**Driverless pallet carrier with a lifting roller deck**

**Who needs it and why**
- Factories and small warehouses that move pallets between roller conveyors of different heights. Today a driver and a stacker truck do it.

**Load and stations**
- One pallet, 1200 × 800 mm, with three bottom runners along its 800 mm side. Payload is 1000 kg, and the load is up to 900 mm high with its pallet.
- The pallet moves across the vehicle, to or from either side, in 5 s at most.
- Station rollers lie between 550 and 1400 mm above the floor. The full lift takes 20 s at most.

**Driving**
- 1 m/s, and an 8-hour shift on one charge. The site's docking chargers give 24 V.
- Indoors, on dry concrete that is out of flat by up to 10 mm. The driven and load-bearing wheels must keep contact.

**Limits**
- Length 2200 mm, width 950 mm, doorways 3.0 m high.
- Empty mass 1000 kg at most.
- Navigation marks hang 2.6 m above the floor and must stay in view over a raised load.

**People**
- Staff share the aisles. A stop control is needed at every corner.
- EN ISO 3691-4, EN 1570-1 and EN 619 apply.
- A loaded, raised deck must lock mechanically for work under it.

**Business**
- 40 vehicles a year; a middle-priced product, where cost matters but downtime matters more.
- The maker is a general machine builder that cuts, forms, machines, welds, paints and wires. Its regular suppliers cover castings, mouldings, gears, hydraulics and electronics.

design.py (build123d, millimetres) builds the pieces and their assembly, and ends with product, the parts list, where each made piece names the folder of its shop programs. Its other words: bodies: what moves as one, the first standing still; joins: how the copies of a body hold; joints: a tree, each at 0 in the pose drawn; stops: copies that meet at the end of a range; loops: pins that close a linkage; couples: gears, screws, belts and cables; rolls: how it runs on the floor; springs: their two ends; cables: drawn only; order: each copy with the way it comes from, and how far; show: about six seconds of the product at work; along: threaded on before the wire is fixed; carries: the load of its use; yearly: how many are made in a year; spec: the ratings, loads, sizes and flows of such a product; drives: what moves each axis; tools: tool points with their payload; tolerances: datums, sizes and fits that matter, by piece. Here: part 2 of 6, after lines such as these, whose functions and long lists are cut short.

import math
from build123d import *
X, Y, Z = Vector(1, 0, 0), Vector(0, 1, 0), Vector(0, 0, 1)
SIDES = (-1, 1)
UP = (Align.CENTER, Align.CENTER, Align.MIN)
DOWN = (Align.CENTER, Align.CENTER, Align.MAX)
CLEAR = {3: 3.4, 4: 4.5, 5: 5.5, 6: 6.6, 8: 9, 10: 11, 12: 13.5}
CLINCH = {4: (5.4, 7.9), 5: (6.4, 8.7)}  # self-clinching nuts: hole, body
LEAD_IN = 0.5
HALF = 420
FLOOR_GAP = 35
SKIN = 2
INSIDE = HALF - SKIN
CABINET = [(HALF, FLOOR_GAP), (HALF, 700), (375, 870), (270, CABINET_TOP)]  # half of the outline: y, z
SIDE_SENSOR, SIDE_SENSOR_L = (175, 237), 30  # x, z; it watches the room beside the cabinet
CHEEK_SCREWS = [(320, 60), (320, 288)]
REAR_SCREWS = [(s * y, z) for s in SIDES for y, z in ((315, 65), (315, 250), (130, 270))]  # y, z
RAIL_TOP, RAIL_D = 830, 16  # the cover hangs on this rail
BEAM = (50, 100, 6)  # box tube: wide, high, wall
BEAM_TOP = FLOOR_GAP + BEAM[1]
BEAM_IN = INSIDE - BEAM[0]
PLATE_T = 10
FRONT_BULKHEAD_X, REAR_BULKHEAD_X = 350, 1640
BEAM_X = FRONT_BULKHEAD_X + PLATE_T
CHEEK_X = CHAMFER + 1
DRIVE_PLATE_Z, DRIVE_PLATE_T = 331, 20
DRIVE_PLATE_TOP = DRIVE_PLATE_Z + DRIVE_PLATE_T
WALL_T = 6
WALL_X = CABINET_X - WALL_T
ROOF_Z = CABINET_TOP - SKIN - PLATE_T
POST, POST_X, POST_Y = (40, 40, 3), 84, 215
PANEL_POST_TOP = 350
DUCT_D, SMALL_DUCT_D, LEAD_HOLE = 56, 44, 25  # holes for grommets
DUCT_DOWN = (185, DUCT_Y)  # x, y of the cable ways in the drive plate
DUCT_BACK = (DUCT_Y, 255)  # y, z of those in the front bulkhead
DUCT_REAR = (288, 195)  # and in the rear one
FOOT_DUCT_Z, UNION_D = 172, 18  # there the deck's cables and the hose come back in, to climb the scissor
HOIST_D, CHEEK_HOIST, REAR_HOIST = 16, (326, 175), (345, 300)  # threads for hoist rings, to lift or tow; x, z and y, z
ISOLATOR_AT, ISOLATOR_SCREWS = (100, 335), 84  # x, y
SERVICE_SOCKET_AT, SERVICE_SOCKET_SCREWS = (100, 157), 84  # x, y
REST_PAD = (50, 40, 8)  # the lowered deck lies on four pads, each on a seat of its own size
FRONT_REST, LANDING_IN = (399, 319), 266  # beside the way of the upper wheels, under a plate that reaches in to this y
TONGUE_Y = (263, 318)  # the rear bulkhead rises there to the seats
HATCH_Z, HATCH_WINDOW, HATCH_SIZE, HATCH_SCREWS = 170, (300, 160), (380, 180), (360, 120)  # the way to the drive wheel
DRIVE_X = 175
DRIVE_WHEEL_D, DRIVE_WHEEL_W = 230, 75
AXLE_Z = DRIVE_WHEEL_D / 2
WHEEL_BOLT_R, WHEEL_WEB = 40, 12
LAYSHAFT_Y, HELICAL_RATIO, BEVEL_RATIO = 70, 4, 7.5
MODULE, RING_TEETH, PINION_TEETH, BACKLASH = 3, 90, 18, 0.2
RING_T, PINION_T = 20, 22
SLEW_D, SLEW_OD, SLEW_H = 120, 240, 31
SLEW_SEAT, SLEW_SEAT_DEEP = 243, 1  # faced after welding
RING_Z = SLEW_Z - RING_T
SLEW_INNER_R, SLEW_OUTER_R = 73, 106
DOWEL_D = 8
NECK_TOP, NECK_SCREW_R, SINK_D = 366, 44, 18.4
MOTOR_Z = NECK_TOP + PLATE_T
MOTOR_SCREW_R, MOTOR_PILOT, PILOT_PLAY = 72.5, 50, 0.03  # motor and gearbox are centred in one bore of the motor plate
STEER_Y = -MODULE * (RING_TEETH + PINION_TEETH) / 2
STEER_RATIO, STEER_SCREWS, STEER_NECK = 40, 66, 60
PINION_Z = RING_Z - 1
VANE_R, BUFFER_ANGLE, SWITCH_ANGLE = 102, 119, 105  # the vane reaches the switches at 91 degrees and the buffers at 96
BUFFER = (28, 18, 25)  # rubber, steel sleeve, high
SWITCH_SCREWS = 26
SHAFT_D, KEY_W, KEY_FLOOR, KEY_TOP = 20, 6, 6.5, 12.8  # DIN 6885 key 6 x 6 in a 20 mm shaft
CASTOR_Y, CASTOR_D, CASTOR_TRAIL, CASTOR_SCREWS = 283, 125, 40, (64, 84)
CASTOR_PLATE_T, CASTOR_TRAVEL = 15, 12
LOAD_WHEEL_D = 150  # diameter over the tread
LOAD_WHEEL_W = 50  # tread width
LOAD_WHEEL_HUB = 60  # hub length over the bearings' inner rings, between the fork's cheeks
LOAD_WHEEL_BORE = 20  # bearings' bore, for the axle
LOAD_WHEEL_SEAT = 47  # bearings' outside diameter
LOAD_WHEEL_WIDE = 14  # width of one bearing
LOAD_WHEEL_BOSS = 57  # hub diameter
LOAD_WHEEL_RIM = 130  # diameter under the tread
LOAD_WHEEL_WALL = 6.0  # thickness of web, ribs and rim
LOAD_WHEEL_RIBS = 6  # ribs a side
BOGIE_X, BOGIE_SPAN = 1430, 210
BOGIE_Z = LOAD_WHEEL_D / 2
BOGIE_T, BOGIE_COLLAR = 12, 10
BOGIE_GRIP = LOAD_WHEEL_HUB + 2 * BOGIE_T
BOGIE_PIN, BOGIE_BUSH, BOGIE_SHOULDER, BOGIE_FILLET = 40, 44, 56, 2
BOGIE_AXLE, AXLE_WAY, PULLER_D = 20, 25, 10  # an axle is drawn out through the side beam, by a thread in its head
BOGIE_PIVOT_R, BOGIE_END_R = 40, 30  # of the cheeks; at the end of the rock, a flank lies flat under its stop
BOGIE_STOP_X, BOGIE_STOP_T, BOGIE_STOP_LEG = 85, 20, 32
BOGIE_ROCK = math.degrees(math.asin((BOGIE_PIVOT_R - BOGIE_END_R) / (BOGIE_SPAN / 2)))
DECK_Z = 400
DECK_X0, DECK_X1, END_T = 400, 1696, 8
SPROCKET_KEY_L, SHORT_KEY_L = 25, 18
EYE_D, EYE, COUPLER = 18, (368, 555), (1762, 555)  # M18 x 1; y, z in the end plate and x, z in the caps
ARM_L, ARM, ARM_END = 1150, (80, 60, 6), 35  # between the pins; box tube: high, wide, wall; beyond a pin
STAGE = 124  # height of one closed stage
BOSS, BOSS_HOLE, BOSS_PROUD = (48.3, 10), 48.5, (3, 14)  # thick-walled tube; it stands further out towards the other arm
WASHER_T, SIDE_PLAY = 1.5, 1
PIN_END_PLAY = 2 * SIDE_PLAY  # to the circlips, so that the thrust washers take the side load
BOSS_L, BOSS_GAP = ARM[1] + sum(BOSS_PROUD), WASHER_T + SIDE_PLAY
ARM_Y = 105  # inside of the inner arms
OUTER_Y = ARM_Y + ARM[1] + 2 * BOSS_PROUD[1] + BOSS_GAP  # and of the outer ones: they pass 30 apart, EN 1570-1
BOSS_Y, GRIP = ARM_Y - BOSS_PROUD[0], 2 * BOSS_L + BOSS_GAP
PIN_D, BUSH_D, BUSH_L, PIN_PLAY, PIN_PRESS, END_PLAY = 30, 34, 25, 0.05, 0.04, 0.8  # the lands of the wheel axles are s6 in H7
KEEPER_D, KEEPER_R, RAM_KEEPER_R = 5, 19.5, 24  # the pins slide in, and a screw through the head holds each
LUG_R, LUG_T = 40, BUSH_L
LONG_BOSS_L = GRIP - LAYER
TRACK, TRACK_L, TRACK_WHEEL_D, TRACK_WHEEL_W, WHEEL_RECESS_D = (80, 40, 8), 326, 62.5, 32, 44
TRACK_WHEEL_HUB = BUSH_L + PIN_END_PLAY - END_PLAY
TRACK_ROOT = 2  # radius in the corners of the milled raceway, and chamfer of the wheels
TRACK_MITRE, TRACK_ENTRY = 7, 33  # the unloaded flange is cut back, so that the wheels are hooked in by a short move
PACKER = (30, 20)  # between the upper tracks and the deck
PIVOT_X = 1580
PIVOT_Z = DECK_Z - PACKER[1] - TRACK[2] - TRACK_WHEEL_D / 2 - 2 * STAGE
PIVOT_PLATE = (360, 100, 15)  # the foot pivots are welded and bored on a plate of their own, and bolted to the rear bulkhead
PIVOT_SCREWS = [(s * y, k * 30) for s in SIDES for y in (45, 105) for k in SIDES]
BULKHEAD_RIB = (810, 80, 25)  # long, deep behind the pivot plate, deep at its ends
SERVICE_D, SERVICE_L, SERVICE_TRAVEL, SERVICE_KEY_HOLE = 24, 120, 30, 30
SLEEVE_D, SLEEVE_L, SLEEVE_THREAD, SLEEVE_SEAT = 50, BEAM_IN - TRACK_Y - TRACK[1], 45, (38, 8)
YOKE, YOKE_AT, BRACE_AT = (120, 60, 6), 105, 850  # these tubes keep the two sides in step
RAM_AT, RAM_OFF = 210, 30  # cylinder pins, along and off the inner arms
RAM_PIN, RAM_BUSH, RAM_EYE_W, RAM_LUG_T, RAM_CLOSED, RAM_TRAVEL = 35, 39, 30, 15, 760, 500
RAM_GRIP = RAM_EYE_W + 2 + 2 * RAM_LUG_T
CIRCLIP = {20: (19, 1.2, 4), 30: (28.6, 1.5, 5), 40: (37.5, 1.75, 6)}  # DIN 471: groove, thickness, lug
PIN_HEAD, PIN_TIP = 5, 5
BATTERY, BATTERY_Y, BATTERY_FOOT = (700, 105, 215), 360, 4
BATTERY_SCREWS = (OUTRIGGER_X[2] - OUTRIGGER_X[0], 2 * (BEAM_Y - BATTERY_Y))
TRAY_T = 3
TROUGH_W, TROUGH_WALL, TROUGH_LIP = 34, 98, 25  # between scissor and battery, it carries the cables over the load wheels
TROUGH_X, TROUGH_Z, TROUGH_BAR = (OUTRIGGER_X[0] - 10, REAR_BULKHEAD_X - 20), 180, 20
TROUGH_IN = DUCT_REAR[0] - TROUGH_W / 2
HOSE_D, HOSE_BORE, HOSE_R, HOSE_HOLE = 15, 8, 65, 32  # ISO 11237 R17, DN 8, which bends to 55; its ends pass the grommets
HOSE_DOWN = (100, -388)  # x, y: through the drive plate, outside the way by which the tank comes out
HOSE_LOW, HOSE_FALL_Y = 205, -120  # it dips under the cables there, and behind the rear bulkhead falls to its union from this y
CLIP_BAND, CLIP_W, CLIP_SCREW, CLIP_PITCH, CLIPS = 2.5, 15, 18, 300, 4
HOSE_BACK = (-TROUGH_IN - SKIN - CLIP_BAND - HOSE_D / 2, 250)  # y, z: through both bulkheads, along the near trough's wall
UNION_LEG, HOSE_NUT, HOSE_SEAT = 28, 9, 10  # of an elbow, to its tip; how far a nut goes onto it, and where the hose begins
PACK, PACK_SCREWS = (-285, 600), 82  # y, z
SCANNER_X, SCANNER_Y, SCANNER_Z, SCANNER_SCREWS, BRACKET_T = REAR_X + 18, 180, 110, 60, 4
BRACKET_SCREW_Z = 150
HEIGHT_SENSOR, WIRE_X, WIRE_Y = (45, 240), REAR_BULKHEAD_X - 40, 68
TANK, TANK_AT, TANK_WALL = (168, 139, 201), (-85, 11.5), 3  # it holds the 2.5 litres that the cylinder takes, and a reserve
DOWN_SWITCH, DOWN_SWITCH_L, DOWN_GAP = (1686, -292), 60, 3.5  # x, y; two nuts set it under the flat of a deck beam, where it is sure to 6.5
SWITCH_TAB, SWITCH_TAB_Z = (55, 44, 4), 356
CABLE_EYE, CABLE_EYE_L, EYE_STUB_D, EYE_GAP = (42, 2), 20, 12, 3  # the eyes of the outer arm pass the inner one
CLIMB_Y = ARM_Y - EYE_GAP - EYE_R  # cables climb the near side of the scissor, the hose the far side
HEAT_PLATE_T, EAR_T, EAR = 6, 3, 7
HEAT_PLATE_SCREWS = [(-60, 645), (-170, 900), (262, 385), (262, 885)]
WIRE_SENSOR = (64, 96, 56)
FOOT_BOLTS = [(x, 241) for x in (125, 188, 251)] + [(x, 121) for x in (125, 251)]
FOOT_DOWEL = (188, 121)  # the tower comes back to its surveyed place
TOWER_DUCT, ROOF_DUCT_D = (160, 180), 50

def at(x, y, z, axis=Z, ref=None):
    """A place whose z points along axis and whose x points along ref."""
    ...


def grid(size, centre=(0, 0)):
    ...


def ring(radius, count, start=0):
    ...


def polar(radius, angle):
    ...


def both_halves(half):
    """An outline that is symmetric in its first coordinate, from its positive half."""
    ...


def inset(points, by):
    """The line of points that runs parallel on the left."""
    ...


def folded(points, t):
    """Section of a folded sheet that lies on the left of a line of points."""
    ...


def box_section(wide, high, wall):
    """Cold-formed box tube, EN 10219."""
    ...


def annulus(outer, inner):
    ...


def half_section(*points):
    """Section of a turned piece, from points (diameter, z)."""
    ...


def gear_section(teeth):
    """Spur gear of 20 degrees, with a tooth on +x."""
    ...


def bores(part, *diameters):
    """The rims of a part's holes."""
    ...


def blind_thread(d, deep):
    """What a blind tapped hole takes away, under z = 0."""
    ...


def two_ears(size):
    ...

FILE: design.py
def make_front_bulkhead():
    with BuildPart() as plate:
        with BuildSketch():
            Polygon(*both_halves([(INSIDE, FLOOR_GAP), (INSIDE, DRIVE_PLATE_Z)]), align=None)
            with Locations([(s * DUCT_BACK[0], DUCT_BACK[1]) for s in SIDES]):
                Circle(DUCT_D / 2, mode=Mode.SUBTRACT)
            with Locations(HOSE_BACK):
                Circle(HOSE_HOLE / 2, mode=Mode.SUBTRACT)
            with Locations((0, HATCH_Z)):
                RectangleRounded(*HATCH_WINDOW, 30, mode=Mode.SUBTRACT)
            with Locations(grid(HATCH_SCREWS, (0, HATCH_Z))):
                Circle(6 / 2, mode=Mode.SUBTRACT)
        extrude(amount=PLATE_T)
    return plate.part


def make_hatch():
    with BuildPart() as hatch:
        with BuildSketch():
            RectangleRounded(*HATCH_SIZE, 8)
            with Locations(grid(HATCH_SCREWS)):
                Circle(CLEAR[6] / 2, mode=Mode.SUBTRACT)
        extrude(amount=SKIN)
    return hatch.part


REAR_SEAT_Z = DECK_Z - REST_PAD[2] - PLATE_T
FRONT_SEAT_Z = REAR_SEAT_Z - PLATE_T


def make_rest_bracket():
    x0, x1 = (FRONT_REST[0] + s * REST_PAD[0] / 2 for s in SIDES)
    with BuildPart() as bracket:
        with BuildSketch():
            Polygon((BEAM_X, 290), (x0, 290), (x1, FRONT_SEAT_Z - 20), (x1, FRONT_SEAT_Z), (x0, FRONT_SEAT_Z), (BEAM_X, DRIVE_PLATE_TOP), align=None)
        extrude(amount=PLATE_T)
    return bracket.part


def make_rest_seat():
    with BuildPart() as seat:
        Box(*REST_PAD[:2], PLATE_T, align=UP)
    return seat.part


REAR_DUCTS = [(s * DUCT_REAR[0], DUCT_REAR[1]) for s in SIDES] + [(-CLIMB_Y, FOOT_DUCT_Z)]


def make_rear_bulkhead():
    inner, outer = TONGUE_Y
    half = [(INSIDE, FLOOR_GAP), (INSIDE, PANEL_POST_TOP), (outer, PANEL_POST_TOP), (outer, REAR_SEAT_Z), (inner, REAR_SEAT_Z), (inner, 290)]
    with BuildPart() as plate:
        with BuildSketch() as outline:
            Polygon(*both_halves(half), align=None)
            fillet(outline.vertices().filter_by(lambda v: abs(v.X) < INSIDE - 1 and v.Y < REAR_SEAT_Z - 1), 6)
            with Locations(REAR_DUCTS):
                Circle(SMALL_DUCT_D / 2, mode=Mode.SUBTRACT)
            with Locations((CLIMB_Y, FOOT_DUCT_Z)):
                Circle(UNION_D / 2 + 0.25, mode=Mode.SUBTRACT)
            with Locations(HOSE_BACK):
                Circle(HOSE_HOLE / 2, mode=Mode.SUBTRACT)
            with Locations((0, PIVOT_Z)), Locations(PIVOT_SCREWS):
                Circle(CLEAR[12] / 2, mode=Mode.SUBTRACT)
            with Locations([(s * REAR_HOIST[0], REAR_HOIST[1]) for s in SIDES]):
                Circle(HOIST_D / 2, mode=Mode.SUBTRACT)
            with Locations(REAR_SCREWS):
                Circle(6 / 2, mode=Mode.SUBTRACT)
            with Locations([(s * SCANNER_Y + k * SCANNER_SCREWS / 2, BRACKET_SCREW_Z) for s in SIDES for k in SIDES]):
                Circle(6 / 2, mode=Mode.SUBTRACT)
            with Locations([(HEIGHT_SENSOR[0] - u, HEIGHT_SENSOR[1] + v) for u, v in two_ears(WIRE_SENSOR)]):
                Circle(4 / 2, mode=Mode.SUBTRACT)
        extrude(amount=PLATE_T)
    return plate.part


def make_bulkhead_rib():
    """With the deck on its service pins, it carries the thrust of the foot pivots to the side beams."""
    long, deep, end = BULKHEAD_RIB
    with BuildPart() as rib:
        with BuildSketch() as outline:
            Polygon(*both_halves([(long / 2, 0), (long / 2, end), (PIVOT_PLATE[0] / 2, deep)]), align=None)
            fillet(outline.vertices().filter_by(lambda v: v.Y > 1), 8)
        extrude(amount=PLATE_T)
    return rib.part


def make_cheek():
    with BuildPart() as plate:
        with BuildSketch():
            Polygon((CHEEK_X, FLOOR_GAP), (FRONT_BULKHEAD_X, FLOOR_GAP), (FRONT_BULKHEAD_X, DRIVE_PLATE_Z), (CHEEK_X, DRIVE_PLATE_Z), align=None)
            with Locations(CHEEK_SCREWS):
                Circle(6 / 2, mode=Mode.SUBTRACT)
            with Locations(SIDE_SENSOR):
                Circle(EYE_D / 2 + 0.25, mode=Mode.SUBTRACT)
            with Locations(CHEEK_HOIST):
                Circle(HOIST_D / 2, mode=Mode.SUBTRACT)
        extrude(amount=PLATE_T)
    return plate.part


SLEW_BOLTS = ring(SLEW_OUTER_R, 6, 30)
RING_BOLTS = ring(SLEW_INNER_R, 8, 22.5)
DOWELS = [(-SLEW_OUTER_R, 0)]  # the bearing is swung about it to set the gears' backlash
BUFFERS = [polar(VANE_R, 180 - s * BUFFER_ANGLE) for s in SIDES]
STEER_SWITCHES = [Rot(0, 0, 180 - s * SWITCH_ANGLE) * Pos(VANE_R, 0, 0) for s in SIDES]
SWITCH_HOLES = [Pos(s * SWITCH_SCREWS / 2, 0, 0) for s in SIDES]
CASTOR_BOLTS = [p for s in SIDES for p in grid(CASTOR_SCREWS, (0, s * CASTOR_Y))]
ISOLATOR_EARS = [(0, s * ISOLATOR_SCREWS / 2) for s in SIDES]
SERVICE_SOCKET_EARS = [(s * SERVICE_SOCKET_SCREWS / 2, 0) for s in SIDES]


def make_drive_plate():
    """About the steering axis."""
    front, back, edge = CHEEK_X - DRIVE_X, BEAM_X - DRIVE_X, INSIDE - 4
    half = [(back, edge), (front, edge), (front, 230), (front - 26, 120)]
    with BuildPart() as plate:
        with BuildSketch():
            Polygon(*half, *[(x, -y) for x, y in reversed(half)], align=None)
            Circle(SLEW_D / 2 + 3, mode=Mode.SUBTRACT)
            with Locations((0, STEER_Y)):
                Circle(STEER_NECK / 2 + 0.3, mode=Mode.SUBTRACT)
            with Locations([(DUCT_DOWN[0] - DRIVE_X, s * DUCT_DOWN[1]) for s in SIDES]):
                Circle(DUCT_D / 2, mode=Mode.SUBTRACT)
            with Locations((HOSE_DOWN[0] - DRIVE_X, HOSE_DOWN[1])):
                Circle(HOSE_HOLE / 2, mode=Mode.SUBTRACT)
            with Locations(SLEW_BOLTS):
                Circle(CLEAR[12] / 2, mode=Mode.SUBTRACT)
            with Locations(DOWELS):
                Circle(DOWEL_D / 2, mode=Mode.SUBTRACT)
            with Locations(CASTOR_BOLTS):
                Circle(10 / 2, mode=Mode.SUBTRACT)
            with Locations(BUFFERS):
                Circle(12 / 2, mode=Mode.SUBTRACT)
            with Locations(grid((STEER_SCREWS, STEER_SCREWS), (0, STEER_Y))):
                Circle(6 / 2, mode=Mode.SUBTRACT)
            with Locations((ISOLATOR_AT[0] - DRIVE_X, ISOLATOR_AT[1])), Locations(ISOLATOR_EARS):
                Circle(6 / 2, mode=Mode.SUBTRACT)
            with Locations((SERVICE_SOCKET_AT[0] - DRIVE_X, SERVICE_SOCKET_AT[1])), Locations(SERVICE_SOCKET_EARS):
                Circle(6 / 2, mode=Mode.SUBTRACT)
        extrude(amount=DRIVE_PLATE_T)
        Cylinder(SLEW_SEAT / 2, SLEW_SEAT_DEEP, align=UP, mode=Mode.SUBTRACT)
        with Locations([Pos(0, 0, DRIVE_PLATE_T) * switch * hole for switch in STEER_SWITCHES for hole in SWITCH_HOLES]):
            Hole(4 / 2)
    return plate.part


def make_cabinet_wall():
    line = inset(both_halves([(HALF, DRIVE_PLATE_TOP)] + CABINET[1:]), SKIN + 1)
    with BuildPart() as wall:
        with BuildSketch():
            Polygon(*line, align=None)
            with Locations(HEAT_PLATE_SCREWS):
                Circle(6 / 2, mode=Mode.SUBTRACT)
            with Locations([(PACK[0] + s * PACK_SCREWS / 2, PACK[1]) for s in SIDES]):
                Circle(CLEAR[10] / 2, mode=Mode.SUBTRACT)
        extrude(amount=WALL_T)
    return wall.part


def make_roof_plate():
    x0 = POST_X - POST[0] / 2 - 4
    with BuildPart() as plate:
        with BuildSketch():
            with Locations(((x0 + WALL_X) / 2, 0)):
                Rectangle(WALL_X - x0, 2 * CABINET[3][0] - 12)
            with Locations([(x, s * y) for x, y in FOOT_BOLTS for s in SIDES]):
                Circle(10 / 2, mode=Mode.SUBTRACT)
            with Locations([(TOWER_DUCT[0], s * TOWER_DUCT[1]) for s in SIDES]):
                Circle(ROOF_DUCT_D / 2, mode=Mode.SUBTRACT)
            with Locations([(FOOT_DOWEL[0], s * FOOT_DOWEL[1]) for s in SIDES]):
                Circle(DOWEL_D / 2, mode=Mode.SUBTRACT)
        extrude(amount=PLATE_T)
    return plate.part


def make_cabinet_post():
    with BuildPart() as post:
        extrude(box_section(*POST), ROOF_Z - DRIVE_PLATE_TOP)
        with Locations(at(POST[0] / 2, 0, 60, X)):
            Hole(5 / 2, 2 * POST[2])  # vent
    return post.part


def make_cable_eye():
    with BuildPart() as eye:
        extrude(annulus(CABLE_EYE[0], CABLE_EYE[0] - 2 * CABLE_EYE[1]), CABLE_EYE_L / 2, both=True)
    return eye.part


def make_eye_stub():
    with BuildPart() as stub:
        Cylinder(EYE_STUB_D / 2, OUTER_Y - ARM_Y + EYE_GAP, align=UP)
    return stub.part


def make_cover_rail():
    with BuildPart() as rail:
        Cylinder(RAIL_D / 2, 2 * POST_Y - POST[1])
    return rail.part


def make_battery_tray():
    with BuildPart() as tray:
        with BuildSketch():
            RectangleRounded(BATTERY_SCREWS[0] + 50, BATTERY[1] + 5, 5)
            with Locations(grid(BATTERY_SCREWS)):
                Circle(CLEAR[8] / 2, mode=Mode.SUBTRACT)
        extrude(amount=TRAY_T)
    return tray.part


CLIP_X = [(k - (CLIPS - 1) / 2) * CLIP_PITCH for k in range(CLIPS)]


def make_cable_trough():
    """About the middle of its floor; the tall wall, at -y, stands towards the scissor."""
    length, half = TROUGH_X[1] - TROUGH_X[0], TROUGH_W / 2
    with BuildPart() as trough:
        extrude(Plane.YZ.offset(-length / 2) * folded([(-half, TROUGH_WALL), (-half, 0), (half, 0), (half, TROUGH_LIP)], SKIN), length, dir=X)
        with Locations([at(x, -half, HOSE_BACK[1] + CLIP_SCREW - TROUGH_Z, -Y) for x in CLIP_X]):
            Hole(CLINCH[5][0] / 2, 2 * SKIN)
    return trough.part


def square_bar(length):
    with BuildPart() as bar:
        Box(TROUGH_BAR, TROUGH_BAR, length, align=UP)
    return bar.part


def make_trough_post():
    return square_bar(TROUGH_Z - BEAM_TOP)


def make_trough_arm():
    return square_bar(BEAM_IN - TROUGH_IN)


def make_switch_tab():
    long, wide, thick = SWITCH_TAB
    with BuildPart() as tab:
        with BuildSketch():
            Rectangle(long, wide, align=(Align.MIN, Align.CENTER))
            with Locations((DOWN_SWITCH[0] - REAR_BULKHEAD_X - PLATE_T, 0)):
                Circle(EYE_D / 2 + 0.25, mode=Mode.SUBTRACT)
        extrude(amount=thick)
    return tab.part


def make_scanner_bracket():
    reach = SCANNER_X - REAR_BULKHEAD_X - PLATE_T
    with BuildPart() as bracket:
        extrude(Plane.XZ.offset(-50) * folded([(0, BRACKET_SCREW_Z - SCANNER_Z + 16), (0, -BRACKET_T), (reach + 45, -BRACKET_T)], BRACKET_T), 100, dir=-Y)
        with Locations(grid((SCANNER_SCREWS, SCANNER_SCREWS), (reach, 0))):
            Hole(CLEAR[6] / 2, 2 * BRACKET_T)
        with Locations([at(0, s * SCANNER_SCREWS / 2, BRACKET_SCREW_Z - SCANNER_Z, X) for s in SIDES]):
            Hole(CLEAR[6] / 2, 2 * BRACKET_T)
    return bracket.part


def make_rest_pad():
    with BuildPart() as pad:
        Box(*REST_PAD, align=UP)
    return pad.part


# ---------------------------------------------------------------- steered drive unit, about the steering axis

WHEEL_AXIS = at(0, 0, AXLE_Z, Y, X)
GEAR_Z = (242, 254)  # the helical stage
HELICAL_R = LAYSHAFT_Y / (HELICAL_RATIO + 1)
TAPER_BEARINGS = (32, 90)  # 32008, 40 x 68 x 19, along the axle


def make_gearbox_housing():
    spigot = MOTOR_PILOT - PILOT_PLAY
    with BuildPart() as housing:
        revolve(WHEEL_AXIS * half_section((0, 27), (84, 27), (84, 42), (166, 42), (166, 84), (96, 115), (0, 115)), Axis(WHEEL_AXIS))
        with Locations((0, LAYSHAFT_Y + 4, AXLE_Z + 40)):
            Box(110, 64, 85, align=UP)
        with BuildSketch(Plane.XY.offset(DRIVE_WHEEL_D + 5)):
            Circle(42)
            with Locations((0, LAYSHAFT_Y)):
                Circle(64)
        extrude(amount=29)
        revolve(half_section((0, 258), (176, 258), (176, RING_Z), (SLEW_D - 0.15, RING_Z), (SLEW_D - 0.15, NECK_TOP - 1), (SLEW_D - 2, NECK_TOP), (0, NECK_TOP)))
        revolve(half_section((0, NECK_TOP), (spigot, NECK_TOP), (spigot, NECK_TOP + 4.5), (spigot - 1, NECK_TOP + 5), (0, NECK_TOP + 5)))
        # Oil rooms and bearing seats
        revolve(WHEEL_AXIS * half_section((0, 27), (62, 27), (62, 32), (68, 32), (68, 51), (150, 51), (150, 80), (60, 90), (68, 90), (68, 109), (0, 109)), Axis(WHEEL_AXIS), mode=Mode.SUBTRACT)
        with BuildSketch(Plane.XY.offset(GEAR_Z[0] - 2)):
            Circle(HELICAL_R + 3)
            with Locations((0, LAYSHAFT_Y)):
                Circle(HELICAL_R * HELICAL_RATIO + 2)
        extrude(amount=GEAR_Z[1] - GEAR_Z[0] + 4, mode=Mode.SUBTRACT)
        with Locations((0, LAYSHAFT_Y, AXLE_Z + 60)):
            Cylinder(10.03, 70, align=UP, mode=Mode.SUBTRACT)
        revolve(half_section((0, 250), (25.06, 250), (25.06, 280), (64, 280), (64, 340), (40.06, 340), (40.06, MOTOR_Z), (0, MOTOR_Z)), mode=Mode.SUBTRACT)
        with Locations([(*p, RING_Z) for p in RING_BOLTS]):
            Cylinder(8 / 2, 18, align=DOWN, mode=Mode.SUBTRACT)
        with Locations([(*p, NECK_TOP) for p in ring(NECK_SCREW_R, 4)]):
            Cylinder(8 / 2, 18, align=DOWN, mode=Mode.SUBTRACT)
    return housing.part


def make_gearbox_bearing():
    with BuildPart() as bearing:
        extrude(annulus(68, 40.06), 19)
    return bearing.part


def make_gearbox_seal():
    with BuildPart() as seal:
        revolve(half_section((62, 0), (62, 4.5), (60, 4.5), (60, 1.5), (44, 1.5), (42, 4.5), (39.4, 3.5), (42, 0)))
    return seal.part


def motor_shaft(d):
    """Shaft end with a flat."""
    with BuildSketch() as section:
        Circle(d / 2)
        with Locations((d / 2 - 2, 0)):
            Rectangle(4, d, align=(Align.MIN, Align.CENTER), mode=Mode.SUBTRACT)
    return section.sketch


def make_gearbox_input():
    with BuildPart() as shaft:  # gears of bought units are drawn at their pitch circles
        revolve(half_section((0, GEAR_Z[0]), (2 * HELICAL_R - 0.4, GEAR_Z[0]), (2 * HELICAL_R - 0.4, GEAR_Z[1] + 1.9), (25, GEAR_Z[1] + 1.9), (25, 280.1), (40, 280.1), (40, NECK_TOP - 2), (0, NECK_TOP - 2)))
        extrude(Plane.XY.offset(NECK_TOP) * motor_shaft(19.04), -34, mode=Mode.SUBTRACT)
        revolve(half_section((0, NECK_TOP - 6), (14, NECK_TOP - 6), (22, NECK_TOP - 2), (0, NECK_TOP - 2)), mode=Mode.SUBTRACT)  # lead-in
    return shaft.part


def make_gearbox_layshaft():
    wheel = 2 * HELICAL_R * HELICAL_RATIO - 0.4
    with BuildPart() as shaft:
        revolve(half_section((0, AXLE_Z + 52), (15, AXLE_Z + 52), (19.6, AXLE_Z + 72), (20, AXLE_Z + 72), (20, GEAR_Z[0] - 1.9), (30, GEAR_Z[0] - 1.9), (30, GEAR_Z[0]), (wheel, GEAR_Z[0]), (wheel, GEAR_Z[1]), (30, GEAR_Z[1]), (30, GEAR_Z[1] + 1.9), (0, GEAR_Z[1] + 1.9)))
    return shaft.part


def make_gearbox_output():
    """Along the axle: spigot, wheel flange, shaft and crown wheel."""
    with BuildPart() as shaft:
        revolve(half_section((0, 2), (47.95, 2), (49.95, 3), (49.95, WHEEL_WEB), (104, WHEEL_WEB), (104, 26), (40, 26), (40, 51.05), (56, 51.05), (56, 53), (144, 53), (144, 59.8), (104, 62), (56, 62), (50, 89.95), (40, 89.95), (40, 108), (0, 108)))
        with Locations([(*p, WHEEL_WEB) for p in ring(WHEEL_BOLT_R, 5)]):
            Cylinder(10 / 2, 14, align=UP, mode=Mode.SUBTRACT)
    return shaft.part


def make_drive_wheel_rim():
    half = DRIVE_WHEEL_W / 2
    with BuildPart() as rim:
        revolve(half_section((50, 0), (150, 0), (166, -half), (184, -half), (184, half), (166, half), (156, WHEEL_WEB), (50, WHEEL_WEB)))
        with Locations(ring(WHEEL_BOLT_R, 5)):
            Hole(CLEAR[10] / 2)
    return rim.part


def make_drive_wheel_tyre():
    with BuildPart() as tyre:
        extrude(annulus(DRIVE_WHEEL_D, 184), DRIVE_WHEEL_W / 2, both=True)
        fillet(tyre.edges().filter_by(GeomType.CIRCLE).group_by(SortBy.RADIUS)[-1], 8)
    return tyre.part


def make_ring_gear():
    with BuildPart() as gear:
        extrude(gear_section(RING_TEETH), RING_T, dir=Z)
        Hole(SLEW_D / 2)
        with Locations(RING_BOLTS):
            Hole(CLEAR[8] / 2)
    return gear.part


def make_steering_pinion():
    with BuildPart() as gear:
        extrude(gear_section(PINION_TEETH), PINION_T, dir=Z)
        Hole(SHAFT_D / 2)
        chamfer(bores(gear, SHAFT_D), LEAD_IN)
        Box(KEY_TOP, KEY_W, PINION_T, align=(Align.MIN, Align.CENTER, Align.MIN), mode=Mode.SUBTRACT)
    return gear.part


def make_slewing_inner_ring():
    with BuildPart() as inner:  # the row of balls is drawn as a ridge
        revolve(half_section((SLEW_D, 0), (179.5, 0), (179.5, 9), (180, 9), (194, 16), (180, 23), (179.5, 23), (179.5, SLEW_H - 2), (SLEW_D, SLEW_H - 2)))
        with Locations([(*p, SLEW_H - 2) for p in RING_BOLTS]):
            CounterBoreHole(CLEAR[8] / 2, 7, 9)
    return inner.part


def make_slewing_outer_ring():
    with BuildPart() as outer:
        revolve(half_section((180.2, 3), (SLEW_OD, 3), (SLEW_OD, SLEW_H), (180.2, SLEW_H), (180.2, 23), (194.2, 16), (180.2, 9)))
        with Locations(SLEW_BOLTS):
            Hole(12 / 2)
        with Locations([(*p, SLEW_H) for p in DOWELS]):
            Cylinder(DOWEL_D / 2, 14, align=DOWN, mode=Mode.SUBTRACT)
    return outer.part


def make_motor_plate():
    with BuildPart() as plate:
        with BuildSketch() as outline:
            Circle(84)
            Rectangle(VANE_R + 12, 50, align=(Align.MAX, Align.CENTER))  # the vane for switches and buffers
            fillet(outline.vertices().filter_by(lambda v: v.X < 0), 5)
            Circle(MOTOR_PILOT / 2, mode=Mode.SUBTRACT)
            with Locations(ring(MOTOR_SCREW_R, 4, 45)):
                Circle(8 / 2, mode=Mode.SUBTRACT)
        extrude(amount=PLATE_T)
        chamfer(bores(plate, MOTOR_PILOT), LEAD_IN)
        with Locations([(*p, PLATE_T) for p in ring(NECK_SCREW_R, 4)]):
            CounterSinkHole(CLEAR[8] / 2, SINK_D / 2, counter_sink_angle=90)
    return plate.part


def make_traction_motor():
    with BuildPart() as motor:
        with BuildSketch():
            RectangleRounded(126, 126, 12)
            with Locations(ring(MOTOR_SCREW_R, 4, 45)):
                Circle(CLEAR[8] / 2, mode=Mode.SUBTRACT)
        extrude(amount=12)
        revolve(half_section((0, -4), (MOTOR_PILOT - PILOT_PLAY, -4), (MOTOR_PILOT - PILOT_PLAY, 0), (112, 0), (112, 30), (120, 30), (120, 180), (112, 180), (112, 200), (0, 200)))
        with Locations((-68, 0, 150)):
            Box(30, 80, 56)  # terminal box
        revolve(half_section((0, -4), (20.06, -4), (20.06, 16), (71, 16), (71, 184), (20.06, 184), (20.06, 200), (0, 200)), mode=Mode.SUBTRACT)
    return motor.part


def make_traction_rotor():
    with BuildPart() as rotor:
        revolve(half_section((0, -8), (20, -8), (20, 16.1), (28, 16.1), (28, 30), (70, 30), (70, 170), (28, 170), (28, 183.9), (20, 183.9), (20, 210), (84, 210), (84, 218), (10, 218), (10, 262), (0, 262)))
        extrude(Plane.XY.offset(-8) * motor_shaft(19), -32)
    return rotor.part


def make_traction_brake():
    with BuildPart() as brake:
        revolve(half_section((22, 200), (112, 200), (112, 244), (108, 248), (12, 248), (12, 218.3), (88, 218.3), (88, 209.7), (22, 209.7)))
        with Locations((-50, -18, 236)):
            Box(10, 8, 60, align=UP)  # hand release, for towing
    return brake.part


def make_traction_encoder():
    with BuildPart() as encoder:
        revolve(half_section((10.1, 248), (58, 248), (58, 270), (54, 272), (0, 272), (0, 264), (10.1, 264)))
    return encoder.part


def make_steering_reducer():
    """From the top of the drive plate."""
    nose = PINION_Z + PINION_T + 4 - DRIVE_PLATE_TOP
    with BuildPart() as reducer:
        with BuildSketch():
            RectangleRounded(80, 80, 7)
            with Locations(grid((STEER_SCREWS, STEER_SCREWS))):
                Circle(CLEAR[6] / 2, mode=Mode.SUBTRACT)
        extrude(amount=10)
        revolve(half_section((0, nose), (STEER_NECK - 2, nose), (STEER_NECK, nose + 1), (STEER_NECK, 0), (72, 0), (72, 90), (0, 90)))
        revolve(half_section((0, nose), (25.06, nose), (25.06, 14), (58, 14), (58, 70), (14.06, 70), (14.06, 90), (0, 90)), mode=Mode.SUBTRACT)
    return reducer.part


def make_steering_reducer_shaft():
    seat = PINION_Z - DRIVE_PLATE_TOP
    with BuildPart() as shaft:
        revolve(half_section((8, seat + 1), (SHAFT_D - 1, seat + 1), (SHAFT_D - 0.02, seat + 1.5), (SHAFT_D - 0.02, seat + PINION_T), (25, seat + PINION_T), (25, 14.1), (57, 14.1), (57, 69.9), (15, 69.9), (15, 40), (0, 40), (0, seat + 22), (8, seat + 22)))
        extrude(keyway(seat + 1 + PINION_T / 2, SHORT_KEY_L), 5, mode=Mode.SUBTRACT)
    return shaft.part


def make_steering_motor():
    with BuildPart() as motor:
        with BuildSketch(Plane.XY.offset(90)):
            RectangleRounded(60, 60, 12)
        extrude(amount=105)
        with Locations((0, 0, 195)):
            Cylinder(27, 28, align=UP)  # absolute encoder
        with Locations((-36, 0, 175)):
            Box(14, 30, 24)
        revolve(half_section((0, 90), (14.06, 90), (14.06, 102), (33, 102), (33, 182), (14.06, 182), (14.06, 196), (0, 196)), mode=Mode.SUBTRACT)
    return motor.part


def make_steering_rotor():
    with BuildPart() as rotor:
        revolve(half_section((0, 42), (14, 42), (14, 102.1), (32, 102.1), (32, 181.9), (14, 181.9), (14, 194), (0, 194)))
    return rotor.part


def make_steering_buffer():
    with BuildPart() as buffer:
        with Locations((0, 0, 1)):
            Cylinder(BUFFER[0] / 2, BUFFER[2] - 2, align=UP)
        Cylinder(BUFFER[1] / 2, BUFFER[2], align=UP, mode=Mode.SUBTRACT)
    return buffer.part


def make_buffer_sleeve():
    with BuildPart() as sleeve:
        extrude(annulus(BUFFER[1], 12.2), BUFFER[2])
    return sleeve.part


def make_limit_switch():
    with BuildPart() as switch:
        Box(SWITCH_SCREWS + 9, 16, EAR_T, align=UP)
        Box(16, 16, 12, align=UP)
        with Locations(SWITCH_HOLES):
            Hole(CLEAR[4] / 2)
    return switch.part


# ---------------------------------------------------------------- castors and bogies

CASTOR_HEAD, PLUNGER_HEAD = 165, 173  # top of the fork, and of the swivel on it
CASTOR_SPRING = (46, 7, 228, 310)  # across, wire, lower and upper seat


def make_castor_mount():
    foot = PLUNGER_HEAD + CASTOR_TRAVEL
    with BuildPart() as mount:
        with BuildSketch(Plane.XY.offset(DRIVE_PLATE_Z)):
            RectangleRounded(CASTOR_SCREWS[0] + 26, CASTOR_SCREWS[1] + 26, 10)
            with Locations(grid(CASTOR_SCREWS)):
                Circle(CLEAR[10] / 2, mode=Mode.SUBTRACT)
        extrude(amount=-CASTOR_PLATE_T)
        revolve(half_section((0, foot), (64, foot), (64, DRIVE_PLATE_Z - CASTOR_PLATE_T), (0, DRIVE_PLATE_Z - CASTOR_PLATE_T), (0, CASTOR_SPRING[3]), (50, CASTOR_SPRING[3]), (50, 220), (0, 220)))
        Box(30.1, 30.1, 220, align=UP, mode=Mode.SUBTRACT)
    return mount.part


def make_castor_plunger():
    with BuildPart() as plunger:  # the swivel's balls are drawn as a collar
        revolve(half_section((0, 152.1), (40, 152.1), (40, 157.9), (20, 157.9), (20, CASTOR_HEAD + 0.1), (84, CASTOR_HEAD + 0.1), (84, PLUNGER_HEAD), (0, PLUNGER_HEAD)))
        with Locations((0, 0, PLUNGER_HEAD)):
            Box(30, 30, 220 - PLUNGER_HEAD, align=UP)
        with Locations((0, 0, 220)):
            Cylinder(24, CASTOR_SPRING[2] - 220, align=UP)
    return plunger.part


def make_castor_spring():
    across_coils, wire, lower, upper = CASTOR_SPRING
    with BuildPart() as spring:
        extrude(annulus(across_coils, across_coils - 2 * wire), upper - lower)
    return spring.part


def make_castor_fork():
    with BuildPart() as fork:
        with BuildSketch(Plane.XZ):
            Polygon((-38, 150), (CASTOR_TRAIL - 16, CASTOR_D / 2 - 8), (CASTOR_TRAIL + 16, CASTOR_D / 2 - 8), (48, 150), align=None)
            with Locations((CASTOR_TRAIL, CASTOR_D / 2)):
                Circle(20)
        extrude(amount=30, both=True)
        Box(200, 48, 140, align=UP, mode=Mode.SUBTRACT)
        revolve(half_section((0, 150), (84, 150), (84, CASTOR_HEAD), (20.06, CASTOR_HEAD), (20.06, 158), (40.06, 158), (40.06, 152), (0, 152)))
        with Locations(at(CASTOR_TRAIL, 0, CASTOR_D / 2, Y)):
            Cylinder(7.5, 68)
    return fork.part


def make_castor_wheel():
    with BuildPart() as wheel:
        Cylinder(CASTOR_D / 2, 40)
        fillet(wheel.edges().filter_by(GeomType.CIRCLE), 5)
        Cylinder(20, 47.6)
        Hole(7.53)
    return wheel.part


def make_bogie_cheek():
    flank = [Vector(polar(BOGIE_PIVOT_R, 90 - BOGIE_ROCK)), Vector(polar(BOGIE_END_R, 90 - BOGIE_ROCK)) + X * BOGIE_SPAN / 2]
    with BuildPart() as cheek:
        with BuildSketch():
            Polygon(*both_halves([(p.X, -p.Y) for p in flank] + [(p.X, p.Y) for p in reversed(flank)]), align=None)
            Circle(BOGIE_PIVOT_R)
            Circle(BOGIE_BUSH / 2, mode=Mode.SUBTRACT)
            with GridLocations(BOGIE_SPAN, 0, 2, 1):
                Circle(BOGIE_END_R)
                Circle(BOGIE_AXLE / 2, mode=Mode.SUBTRACT)
        extrude(amount=BOGIE_T)
        chamfer(bores(cheek, BOGIE_BUSH, BOGIE_AXLE), LEAD_IN)
    return cheek.part


def grooved_end(d, grip, play=END_PLAY):
    """Profile of a pin from its tip back past the circlip's groove."""
    groove, thick, _ = CIRCLIP[d]
    shank, seat, tip = d - PIN_PLAY, grip + play, grip + END_PLAY + PIN_TIP
    return [(0, tip), (shank - 2, tip), (shank, tip - 1), (shank, seat + thick + 0.1), (groove, seat + thick + 0.1), (groove, seat), (shank, seat)]

def headed_end(d, head):
    return [(d, 0), (head - 1, 0), (head, -0.5), (head, -PIN_HEAD), (0, -PIN_HEAD)]


SCISSOR_PIN = grooved_end(PIN_D, GRIP, PIN_END_PLAY) + headed_end(PIN_D - PIN_PLAY, 48)
CYLINDER_PIN = [(0, RAM_GRIP + 1), (RAM_PIN - PIN_PLAY - 2, RAM_GRIP + 1), (RAM_PIN - PIN_PLAY, RAM_GRIP)] + headed_end(RAM_PIN - PIN_PLAY, 58)
WHEEL_AXLE = grooved_end(BOGIE_AXLE, BOGIE_GRIP) + [(BOGIE_AXLE - PIN_PLAY, BOGIE_T), (BOGIE_AXLE + PIN_PRESS, BOGIE_T - 1)] + headed_end(BOGIE_AXLE + PIN_PRESS, AXLE_WAY - 1)
SPIGOT_END = -BOGIE_COLLAR - BEAM[0] + 2
BOGIE_PIVOT = grooved_end(BOGIE_PIN, BOGIE_GRIP) + [(BOGIE_PIN - PIN_PLAY, 0), (BOGIE_SHOULDER, 0), (BOGIE_SHOULDER, -BOGIE_COLLAR), (BOGIE_PIN - 0.2, -BOGIE_COLLAR), (BOGIE_PIN - 0.2, SPIGOT_END + 1), (BOGIE_PIN - 2.2, SPIGOT_END), (0, SPIGOT_END)]


def turned(profile):
    with BuildPart() as piece:
        revolve(half_section(*profile))
    return piece.part


def make_wheel_axle():
    hole = blind_thread(PULLER_D, 15)
    with BuildPart() as axle:
        revolve(half_section(*WHEEL_AXLE))
        with Locations(at(0, 0, -PIN_HEAD, -Z)):
            add(hole, mode=Mode.SUBTRACT)
    return axle.part


def make_bogie_pivot():
    with BuildPart() as pivot:
        revolve(half_section(*BOGIE_PIVOT))
        fillet(bores(pivot, BOGIE_PIN - PIN_PLAY).sort_by(Axis.Z)[0], BOGIE_FILLET)
    return pivot.part


def make_bogie_stop():
    """It is welded round the side beam's upper inner corner, which is its origin."""
    tip, under, top = 1 - BOGIE_COLLAR - BOGIE_T, BOGIE_Z + BOGIE_PIVOT_R - BEAM_TOP, BOGIE_STOP_T
    with BuildPart() as stop:
        with BuildSketch() as outline:
            Polygon((tip, under), (0, under), (0, 0), (BOGIE_STOP_LEG, 0), (BOGIE_STOP_LEG, top), (0, top), (tip, 0), align=None)
            fillet(outline.vertices().sort_by_distance((0, 0, 0))[0], 2 * BEAM[2])
        extrude(amount=BOGIE_STOP_T / 2, both=True)
    return stop.part


def make_bogie_bush():
    with BuildPart() as bush:
        extrude(annulus(BOGIE_BUSH, BOGIE_PIN), BOGIE_T)
    return bush.part


def make_load_wheel_centre():
    inside = LOAD_WHEEL_RIM / 2 - LOAD_WHEEL_WALL
    with BuildPart() as centre:
        with Locations((0, 0, LOAD_WHEEL_HUB / 2)):
            Cylinder(LOAD_WHEEL_RIM / 2, LOAD_WHEEL_W)
            Cylinder(inside, LOAD_WHEEL_W, mode=Mode.SUBTRACT)
            Cylinder(inside + 0.1, LOAD_WHEEL_WALL)  # web
            if LOAD_WHEEL_RIBS:
                with PolarLocations((inside + LOAD_WHEEL_BOSS / 2) / 2, LOAD_WHEEL_RIBS):
                    Box(inside - LOAD_WHEEL_BOSS / 2 + 2, LOAD_WHEEL_WALL * 0.8, LOAD_WHEEL_W * 0.7)
            Cylinder(LOAD_WHEEL_BOSS / 2, LOAD_WHEEL_HUB - 1)
            Cylinder(LOAD_WHEEL_SEAT / 2 - 2, LOAD_WHEEL_HUB, mode=Mode.SUBTRACT)
        with Locations((0, 0, (0.5 + LOAD_WHEEL_WIDE) / 2), (0, 0, LOAD_WHEEL_HUB - (0.5 + LOAD_WHEEL_WIDE) / 2)):
            Cylinder(LOAD_WHEEL_SEAT / 2, LOAD_WHEEL_WIDE + 0.5, mode=Mode.SUBTRACT)  # bearing seats
    return centre.part


def make_load_wheel_tread():
    with BuildPart() as tread:
        with Locations((0, 0, LOAD_WHEEL_HUB / 2)):
            Cylinder(LOAD_WHEEL_D / 2, LOAD_WHEEL_W)
            fillet(tread.edges(), 3)
            Cylinder(LOAD_WHEEL_RIM / 2, LOAD_WHEEL_W, mode=Mode.SUBTRACT)
    return tread.part


def make_load_wheel_bearings():
    with BuildPart() as bearings:
        with Locations((0, 0, LOAD_WHEEL_HUB / 2)):
            Cylinder(LOAD_WHEEL_BORE / 2 + 2.5, LOAD_WHEEL_HUB)  # inner rings and the spacer tube between them
        with Locations((0, 0, 0.5 + LOAD_WHEEL_WIDE / 2), (0, 0, LOAD_WHEEL_HUB - 0.5 - LOAD_WHEEL_WIDE / 2)):
            Cylinder(LOAD_WHEEL_SEAT / 2, LOAD_WHEEL_WIDE - 0.6)
            Cylinder(LOAD_WHEEL_SEAT / 2 - 2.5, LOAD_WHEEL_WIDE, mode=Mode.SUBTRACT)
            Cylinder(LOAD_WHEEL_SEAT / 2 - 2.4, LOAD_WHEEL_WIDE - 2)  # shields, set back between the rings
            Cylinder(LOAD_WHEEL_BORE / 2 + 2.5, LOAD_WHEEL_WIDE)
        with Locations((0, 0, LOAD_WHEEL_HUB / 2)):
            Cylinder(LOAD_WHEEL_BORE / 2, LOAD_WHEEL_HUB, mode=Mode.SUBTRACT)
    return bearings.part


# ---------------------------------------------------------------- double scissor


def make_arm():
    """Along x from its first pin; the pins lie along z."""
    with BuildPart() as tube:
        extrude(Plane.YZ.offset(-ARM_END) * box_section(*ARM), ARM_L + 2 * ARM_END)
        with Locations([(k * ARM_L / 2, 0, ARM[1] / 2) for k in range(3)]):
            Hole(BOSS_HOLE / 2)
    return tube.part


def boss(length, bore, keeper):
    """It is welded through both walls of an arm, and bored in line with its mate in the finished frame."""
    hole = blind_thread(KEEPER_D, 10)
    with BuildPart() as sleeve:
        extrude(annulus(BOSS[0], bore), length)
        chamfer(bores(sleeve, bore), LEAD_IN)
        if keeper:
            with Locations(at(KEEPER_R, 0, 0, -Z)):
                add(hole, mode=Mode.SUBTRACT)
    return sleeve.part


def make_pin_boss():
    return boss(BOSS_L, PIN_D, True)


def make_long_boss():
    return boss(LONG_BOSS_L, PIN_D, True)


def make_bush_boss():
    return boss(BOSS_L, BUSH_D, False)


def cross_tube(half_length):
    with BuildPart() as tube:
        extrude(box_section(*YOKE), half_length, both=True)
        with Locations(at(-YOKE[0] / 2, 0, 0, -X)):
            Hole(5 / 2, 2 * YOKE[2])  # vent
    return tube.part


def make_arm_tie():
    return cross_tube(OUTER_Y)


def make_arm_yoke():
    return cross_tube(ARM_Y)


def make_cylinder_lug():
    """About its pin; it hooks round the yoke."""
    face, under, radius = YOKE_AT + YOKE[0] / 2 - RAM_AT, RAM_OFF - YOKE[1] / 2, 35
    with BuildPart() as lug:
        with BuildSketch():
            Circle(radius)
            Polygon((face, under), (face - 100, under), (face - 100, under - 15), (face, -radius), (0, -radius), (0, 0), polar(radius, 60), (face + 20, under + YOKE[1] - 10), (face, under + YOKE[1] - 10), align=None)
            Circle(RAM_PIN / 2, mode=Mode.SUBTRACT)
            with Locations((0, -RAM_KEEPER_R)):
                Circle(KEEPER_D / 2, mode=Mode.SUBTRACT)
        extrude(amount=RAM_LUG_T)
        chamfer(bores(lug, RAM_PIN), LEAD_IN)
    return lug.part


def pivot_lug(reach, hole, lead_in):
    """About its pin; it is welded at x = reach."""
    with BuildPart() as lug:
        with BuildSketch():
            Circle(LUG_R)
            Polygon((0, LUG_R), (0, -LUG_R), (reach, -LUG_R - 5), (reach, LUG_R + 5), align=None)
            Circle(hole / 2, mode=Mode.SUBTRACT)
        extrude(amount=LUG_T)
        if lead_in:
            chamfer(bores(lug, hole), LEAD_IN)
    return lug.part


def make_chassis_lug():
    return pivot_lug(REAR_BULKHEAD_X - PIVOT_PLATE[2] - PIVOT_X, BOSS_HOLE, False)


def make_pivot_plate():
    with BuildPart() as plate:
        with BuildSketch():
            RectangleRounded(*PIVOT_PLATE[:2], 8)
            with Locations(PIVOT_SCREWS):
                Circle(12 / 2, mode=Mode.SUBTRACT)
        extrude(amount=PIVOT_PLATE[2])
    return plate.part


def make_deck_lug():
    return pivot_lug(DECK_Z - PIVOT_Z - 2 * STAGE, BUSH_D, True)


def make_track():
    """Milled from flat bar, along z; its back's outside is y = 0, and the wheel bears on the long flange, at -x."""
    wide, high, wall = TRACK
    short = TRACK_L / 2 - wide * math.tan(math.radians(TRACK_MITRE))
    with BuildPart() as track:
        with BuildSketch(Plane.XZ):
            Polygon((-wide / 2, -TRACK_L / 2), (wide / 2, -short), (wide / 2, short), (-wide / 2, TRACK_L / 2), align=None)
        extrude(amount=high, dir=Y)
        with BuildSketch():
            with Locations((0, wall)):
                RectangleRounded(wide - 2 * wall, high, TRACK_ROOT, align=(Align.CENTER, Align.MIN))
        extrude(amount=TRACK_L / 2, both=True, mode=Mode.SUBTRACT)
        with Locations(at(0, 0, 0, -Y)):
            Hole(SERVICE_D / 2 + 0.5, 2 * wall)
    return track.part


def make_track_packer():
    with BuildPart() as packer:
        Box(TRACK_L - 20, *PACKER, align=DOWN)
    return packer.part


def make_service_sleeve():
    seat, deep = SLEEVE_SEAT
    return turned([(SERVICE_D, 0), (SLEEVE_D, 0), (SLEEVE_D, SLEEVE_L), (seat, SLEEVE_L), (seat, SLEEVE_L - deep), (SERVICE_D + 1, SLEEVE_L - deep), (SERVICE_D + 1, SLEEVE_THREAD), (SERVICE_D, SLEEVE_THREAD)])


TRACK_WHEEL = [(BUSH_D, LEAD_IN), (BUSH_D + 2 * LEAD_IN, 0), (TRACK_WHEEL_D - 2 * TRACK_ROOT, 0), (TRACK_WHEEL_D, TRACK_ROOT), (TRACK_WHEEL_D, TRACK_WHEEL_W - TRACK_ROOT),
               (TRACK_WHEEL_D - 2 * TRACK_ROOT, TRACK_WHEEL_W), (WHEEL_RECESS_D, TRACK_WHEEL_W), (WHEEL_RECESS_D, TRACK_WHEEL_HUB), (BUSH_D, TRACK_WHEEL_HUB)]  # its circlip lies in the recess


def make_track_wheel():
    return turned(TRACK_WHEEL)


def kept_pin(profile, keeper_r):
    with BuildPart() as pin:
        revolve(half_section(*profile))
        with Locations((keeper_r, 0, 0)):
            Hole(CLEAR[KEEPER_D] / 2, PIN_HEAD)
    return pin.part


def make_scissor_pin():
    return kept_pin(SCISSOR_PIN, KEEPER_R)


def make_cylinder_pin():
    return kept_pin(CYLINDER_PIN, RAM_KEEPER_R)


def make_scissor_bush():
    with BuildPart() as bush:
        extrude(annulus(BUSH_D, PIN_D), BUSH_L)
    return bush.part


def make_thrust_washer():
    with BuildPart() as washer:
        extrude(annulus(48, PIN_D + 0.5), WASHER_T)
    return washer.part


def make_cylinder_bush():
    with BuildPart() as bush:
        extrude(annulus(RAM_BUSH, RAM_PIN), RAM_EYE_W / 2, both=True)
    return bush.part


def ram_eye(x, way):
    with BuildSketch(Plane.XZ) as eye:
        with Locations((x, 0)):
            Circle(35)
            with Locations((way * 20, 0)):
                Rectangle(40, 56)
            Circle(RAM_BUSH / 2, mode=Mode.SUBTRACT)
    return eye.sketch


RAM_AXIS = at(0, 0, 0, X, Y)
RAM_PORT, ELBOW_L = 79, 32
RAM_ELBOW = Pos(RAM_PORT, CLIMB_Y, 0) * Rot(0, 104, 0)  # it points along the lowered arm


def make_cylinder_barrel():
    with BuildPart() as barrel:
        revolve(RAM_AXIS * half_section((0, 39), (91, 39), (95, 41), (95, 707), (91, 709), (45.1, 709), (45.1, 139 + RAM_TRAVEL), (80, 139 + RAM_TRAVEL), (80, 75), (0, 75)), Axis.X)
        extrude(ram_eye(0, 1), RAM_EYE_W / 2, both=True)
        with Locations((632, 0, 42)):
            Cylinder(14.5, 15.5, align=UP)  # breather
        with Locations(at(RAM_PORT, 42, 0, Y)):
            Cylinder(14.5, CLIMB_Y - 42 + 14, align=UP)  # G1/2 port with hose-burst valve and elbow
        with Locations(RAM_ELBOW):
            Cylinder(UNION_D / 2, ELBOW_L, align=UP)
    return barrel.part


def make_cylinder_rod():
    with BuildPart() as rod:
        revolve(RAM_AXIS * half_section((0, 75), (79.9, 75), (79.9, 139), (45, 139), (45, RAM_CLOSED - 37), (0, RAM_CLOSED - 37)), Axis.X)
        extrude(ram_eye(RAM_CLOSED, -1), RAM_EYE_W / 2, both=True)
    return rod.part


UNION_ELBOW = at(0, 0, UNION_LEG, -X)


def make_bulkhead_union():
    """Bulkhead elbow, ISO 8434-1, 12 L; the bulkhead lies under z = 0."""
    with BuildPart() as union:
        extrude(hexagon(24, 0), 7)
        revolve(half_section((0, -PLATE_T - 20), (UNION_D, -PLATE_T - 20), (UNION_D, 7), (22, 7), (22, UNION_LEG + 11), (0, UNION_LEG + 11)))
        with Locations(UNION_ELBOW):
            Cylinder(UNION_D / 2, UNION_LEG, align=UP)
            Cylinder(HOSE_BORE / 2, UNION_LEG, align=UP, mode=Mode.SUBTRACT)
        with Locations((0, 0, UNION_LEG + 6)):
            Cylinder(10 / 2, UNION_LEG + PLATE_T + 26, align=DOWN, mode=Mode.SUBTRACT)
    return union.part


def make_union_nut():
    with BuildPart() as nut:
        extrude(hexagon(24, 0), 6)
        Hole(UNION_D / 2)
    return nut.part


PACK_X = 76  # of its motor, from the wall
PORT_Y, PORT_SLANT = -35, 30
PACK_ELBOW = Pos(HOSE_DOWN[0] - WALL_X, PORT_Y, 0) * Rot(180 - PORT_SLANT, 0, 0)


def make_power_pack():
    """Valve block with the motor above it; the wall is x = 0."""
    with BuildPart() as pack:
        with Locations((-70, 0, 0)):
            Box(140, 120, 70)
        with Locations((-PACK_X, 0, 35)):
            Cylinder(63, 185, align=UP)
            Cylinder(55, 205, align=UP)
        with Locations((-PACK_X - 50, 0, 185)):
            Box(50, 64, 30, align=(Align.MAX, Align.CENTER, Align.CENTER))  # terminal box
        with Locations((-PACK_X, 0, -35)):
            Cylinder(50, 12, align=DOWN)  # spigot for the tank
            Cylinder(36, 80, align=DOWN)  # gear pump
        with Locations([at(-140, 25, s * 17, -X) for s in SIDES]):
            Cylinder(16, 45, align=UP)  # coils of the proportional valve and the seat valve
        with Locations(at(-140, PORT_Y, 0, -X)):
            Cylinder(13, 16, align=UP)  # G3/8 port
            Cylinder(11, 50, align=UP)  # its adjustable elbow, ISO 8434-1, 12 L
        with Locations(PACK_ELBOW):
            Cylinder(UNION_D / 2, UNION_LEG, align=UP)
            Cylinder(HOSE_BORE / 2, UNION_LEG, align=UP, mode=Mode.SUBTRACT)
        with Locations([at(0, s * PACK_SCREWS / 2, 0, X) for s in SIDES]):
            Cylinder(10 / 2, 20, align=DOWN, mode=Mode.SUBTRACT)
    return pack.part


def make_oil_tank():
    front = TANK_AT[0] - TANK[0] / 2
    with BuildPart() as tank:
        with BuildSketch(Plane.XY.offset(-35)):
            with Locations(TANK_AT):
                RectangleRounded(*TANK[:2], 20)
        extrude(amount=-TANK[2])
        with Locations((front, -6, -80)):
            Cylinder(13, 40, rotation=(0, 90, 0))
        with Locations((front - 20, -6, -93)):
            Cylinder(14, 50, align=UP)
        with Locations((front - 20, -6, -43)):
            Cylinder(18, 14, align=UP)  # filler cap with breather
        with BuildSketch(Plane.XY.offset(-47)):
            with Locations(TANK_AT):
                RectangleRounded(TANK[0] - 2 * TANK_WALL, TANK[1] - 2 * TANK_WALL, 20 - TANK_WALL)
        extrude(amount=12 + TANK_WALL - TANK[2], mode=Mode.SUBTRACT)
        with Locations((front - 5, -6, -80)):
            Cylinder(10, 30, rotation=(0, 90, 0), mode=Mode.SUBTRACT)
        with Locations((front - 20, -6, -90)):
            Cylinder(11, 47, align=UP, mode=Mode.SUBTRACT)
        with Locations((-PACK_X, 0, -35)):
            Hole(50, 13)
    return tank.part


UNION = at(REAR_BULKHEAD_X + PLATE_T, CLIMB_Y, FOOT_DUCT_Z, X)
HOSE_ENDS = [elbow * Pos(0, 0, UNION_LEG) for elbow in (Pos(WALL_X, *PACK) * PACK_ELBOW, UNION * UNION_ELBOW)]


def make_pump_hose():
    """From the pump down through the drive plate, round the castor, back along the trough, and across behind the rear bulkhead."""
    start, end = ((place * Pos(0, 0, HOSE_SEAT)).position for place in HOSE_ENDS)
    knee = start.Z - (start.Y - HOSE_DOWN[1]) / math.tan(math.radians(PORT_SLANT))
    turn = REAR_BULKHEAD_X + PLATE_T + 5 + HOSE_R
    corners = [(*HOSE_DOWN, knee), (*HOSE_DOWN, HOSE_LOW), (FRONT_BULKHEAD_X - HOSE_R / 2, *HOSE_BACK), (turn, *HOSE_BACK), (turn, HOSE_FALL_Y, HOSE_BACK[1]), end - Y * HOSE_R]
    with BuildPart() as hose:
        with BuildLine():
            FilletPolyline(start, *corners, end, radius=HOSE_R)
        with BuildSketch(Plane(HOSE_ENDS[0]).offset(HOSE_SEAT)):
            add(annulus(HOSE_D, HOSE_BORE))
        sweep()
    return hose.part


def make_hose_end():
    """Swivel nut and swaged ferrule, from the tip of its elbow."""
    with BuildPart() as end:
        extrude(hexagon(22, -HOSE_NUT), HOSE_NUT + 5)
        Cylinder(10, 40, align=UP)
        revolve(half_section((0, -HOSE_NUT), (UNION_D, -HOSE_NUT), (UNION_D, 0), (HOSE_BORE, 0), (HOSE_BORE, HOSE_SEAT), (HOSE_D, HOSE_SEAT), (HOSE_D, 40), (0, 40)), mode=Mode.SUBTRACT)
    return end.part


def make_hose_clip():
    """Rubber-lined P-clip, about its screw; the wall is z = 0."""
    radius = HOSE_D / 2 + CLIP_BAND
    with BuildPart() as clip:
        with BuildSketch(Plane.YZ):
            with Locations((-CLIP_SCREW, radius)):
                Circle(radius)
            with Locations((-CLIP_SCREW, 0)):
                Rectangle(CLIP_SCREW + CLIP_W / 2, SKIN, align=Align.MIN)
            with Locations((-CLIP_SCREW, radius)):
                Circle(HOSE_D / 2, mode=Mode.SUBTRACT)
        extrude(amount=CLIP_W / 2, both=True)
        Hole(CLEAR[5] / 2)
    return clip.part


# ---------------------------------------------------------------- roller deck

REAR_PLATE_X = DECK_X1 + END_T
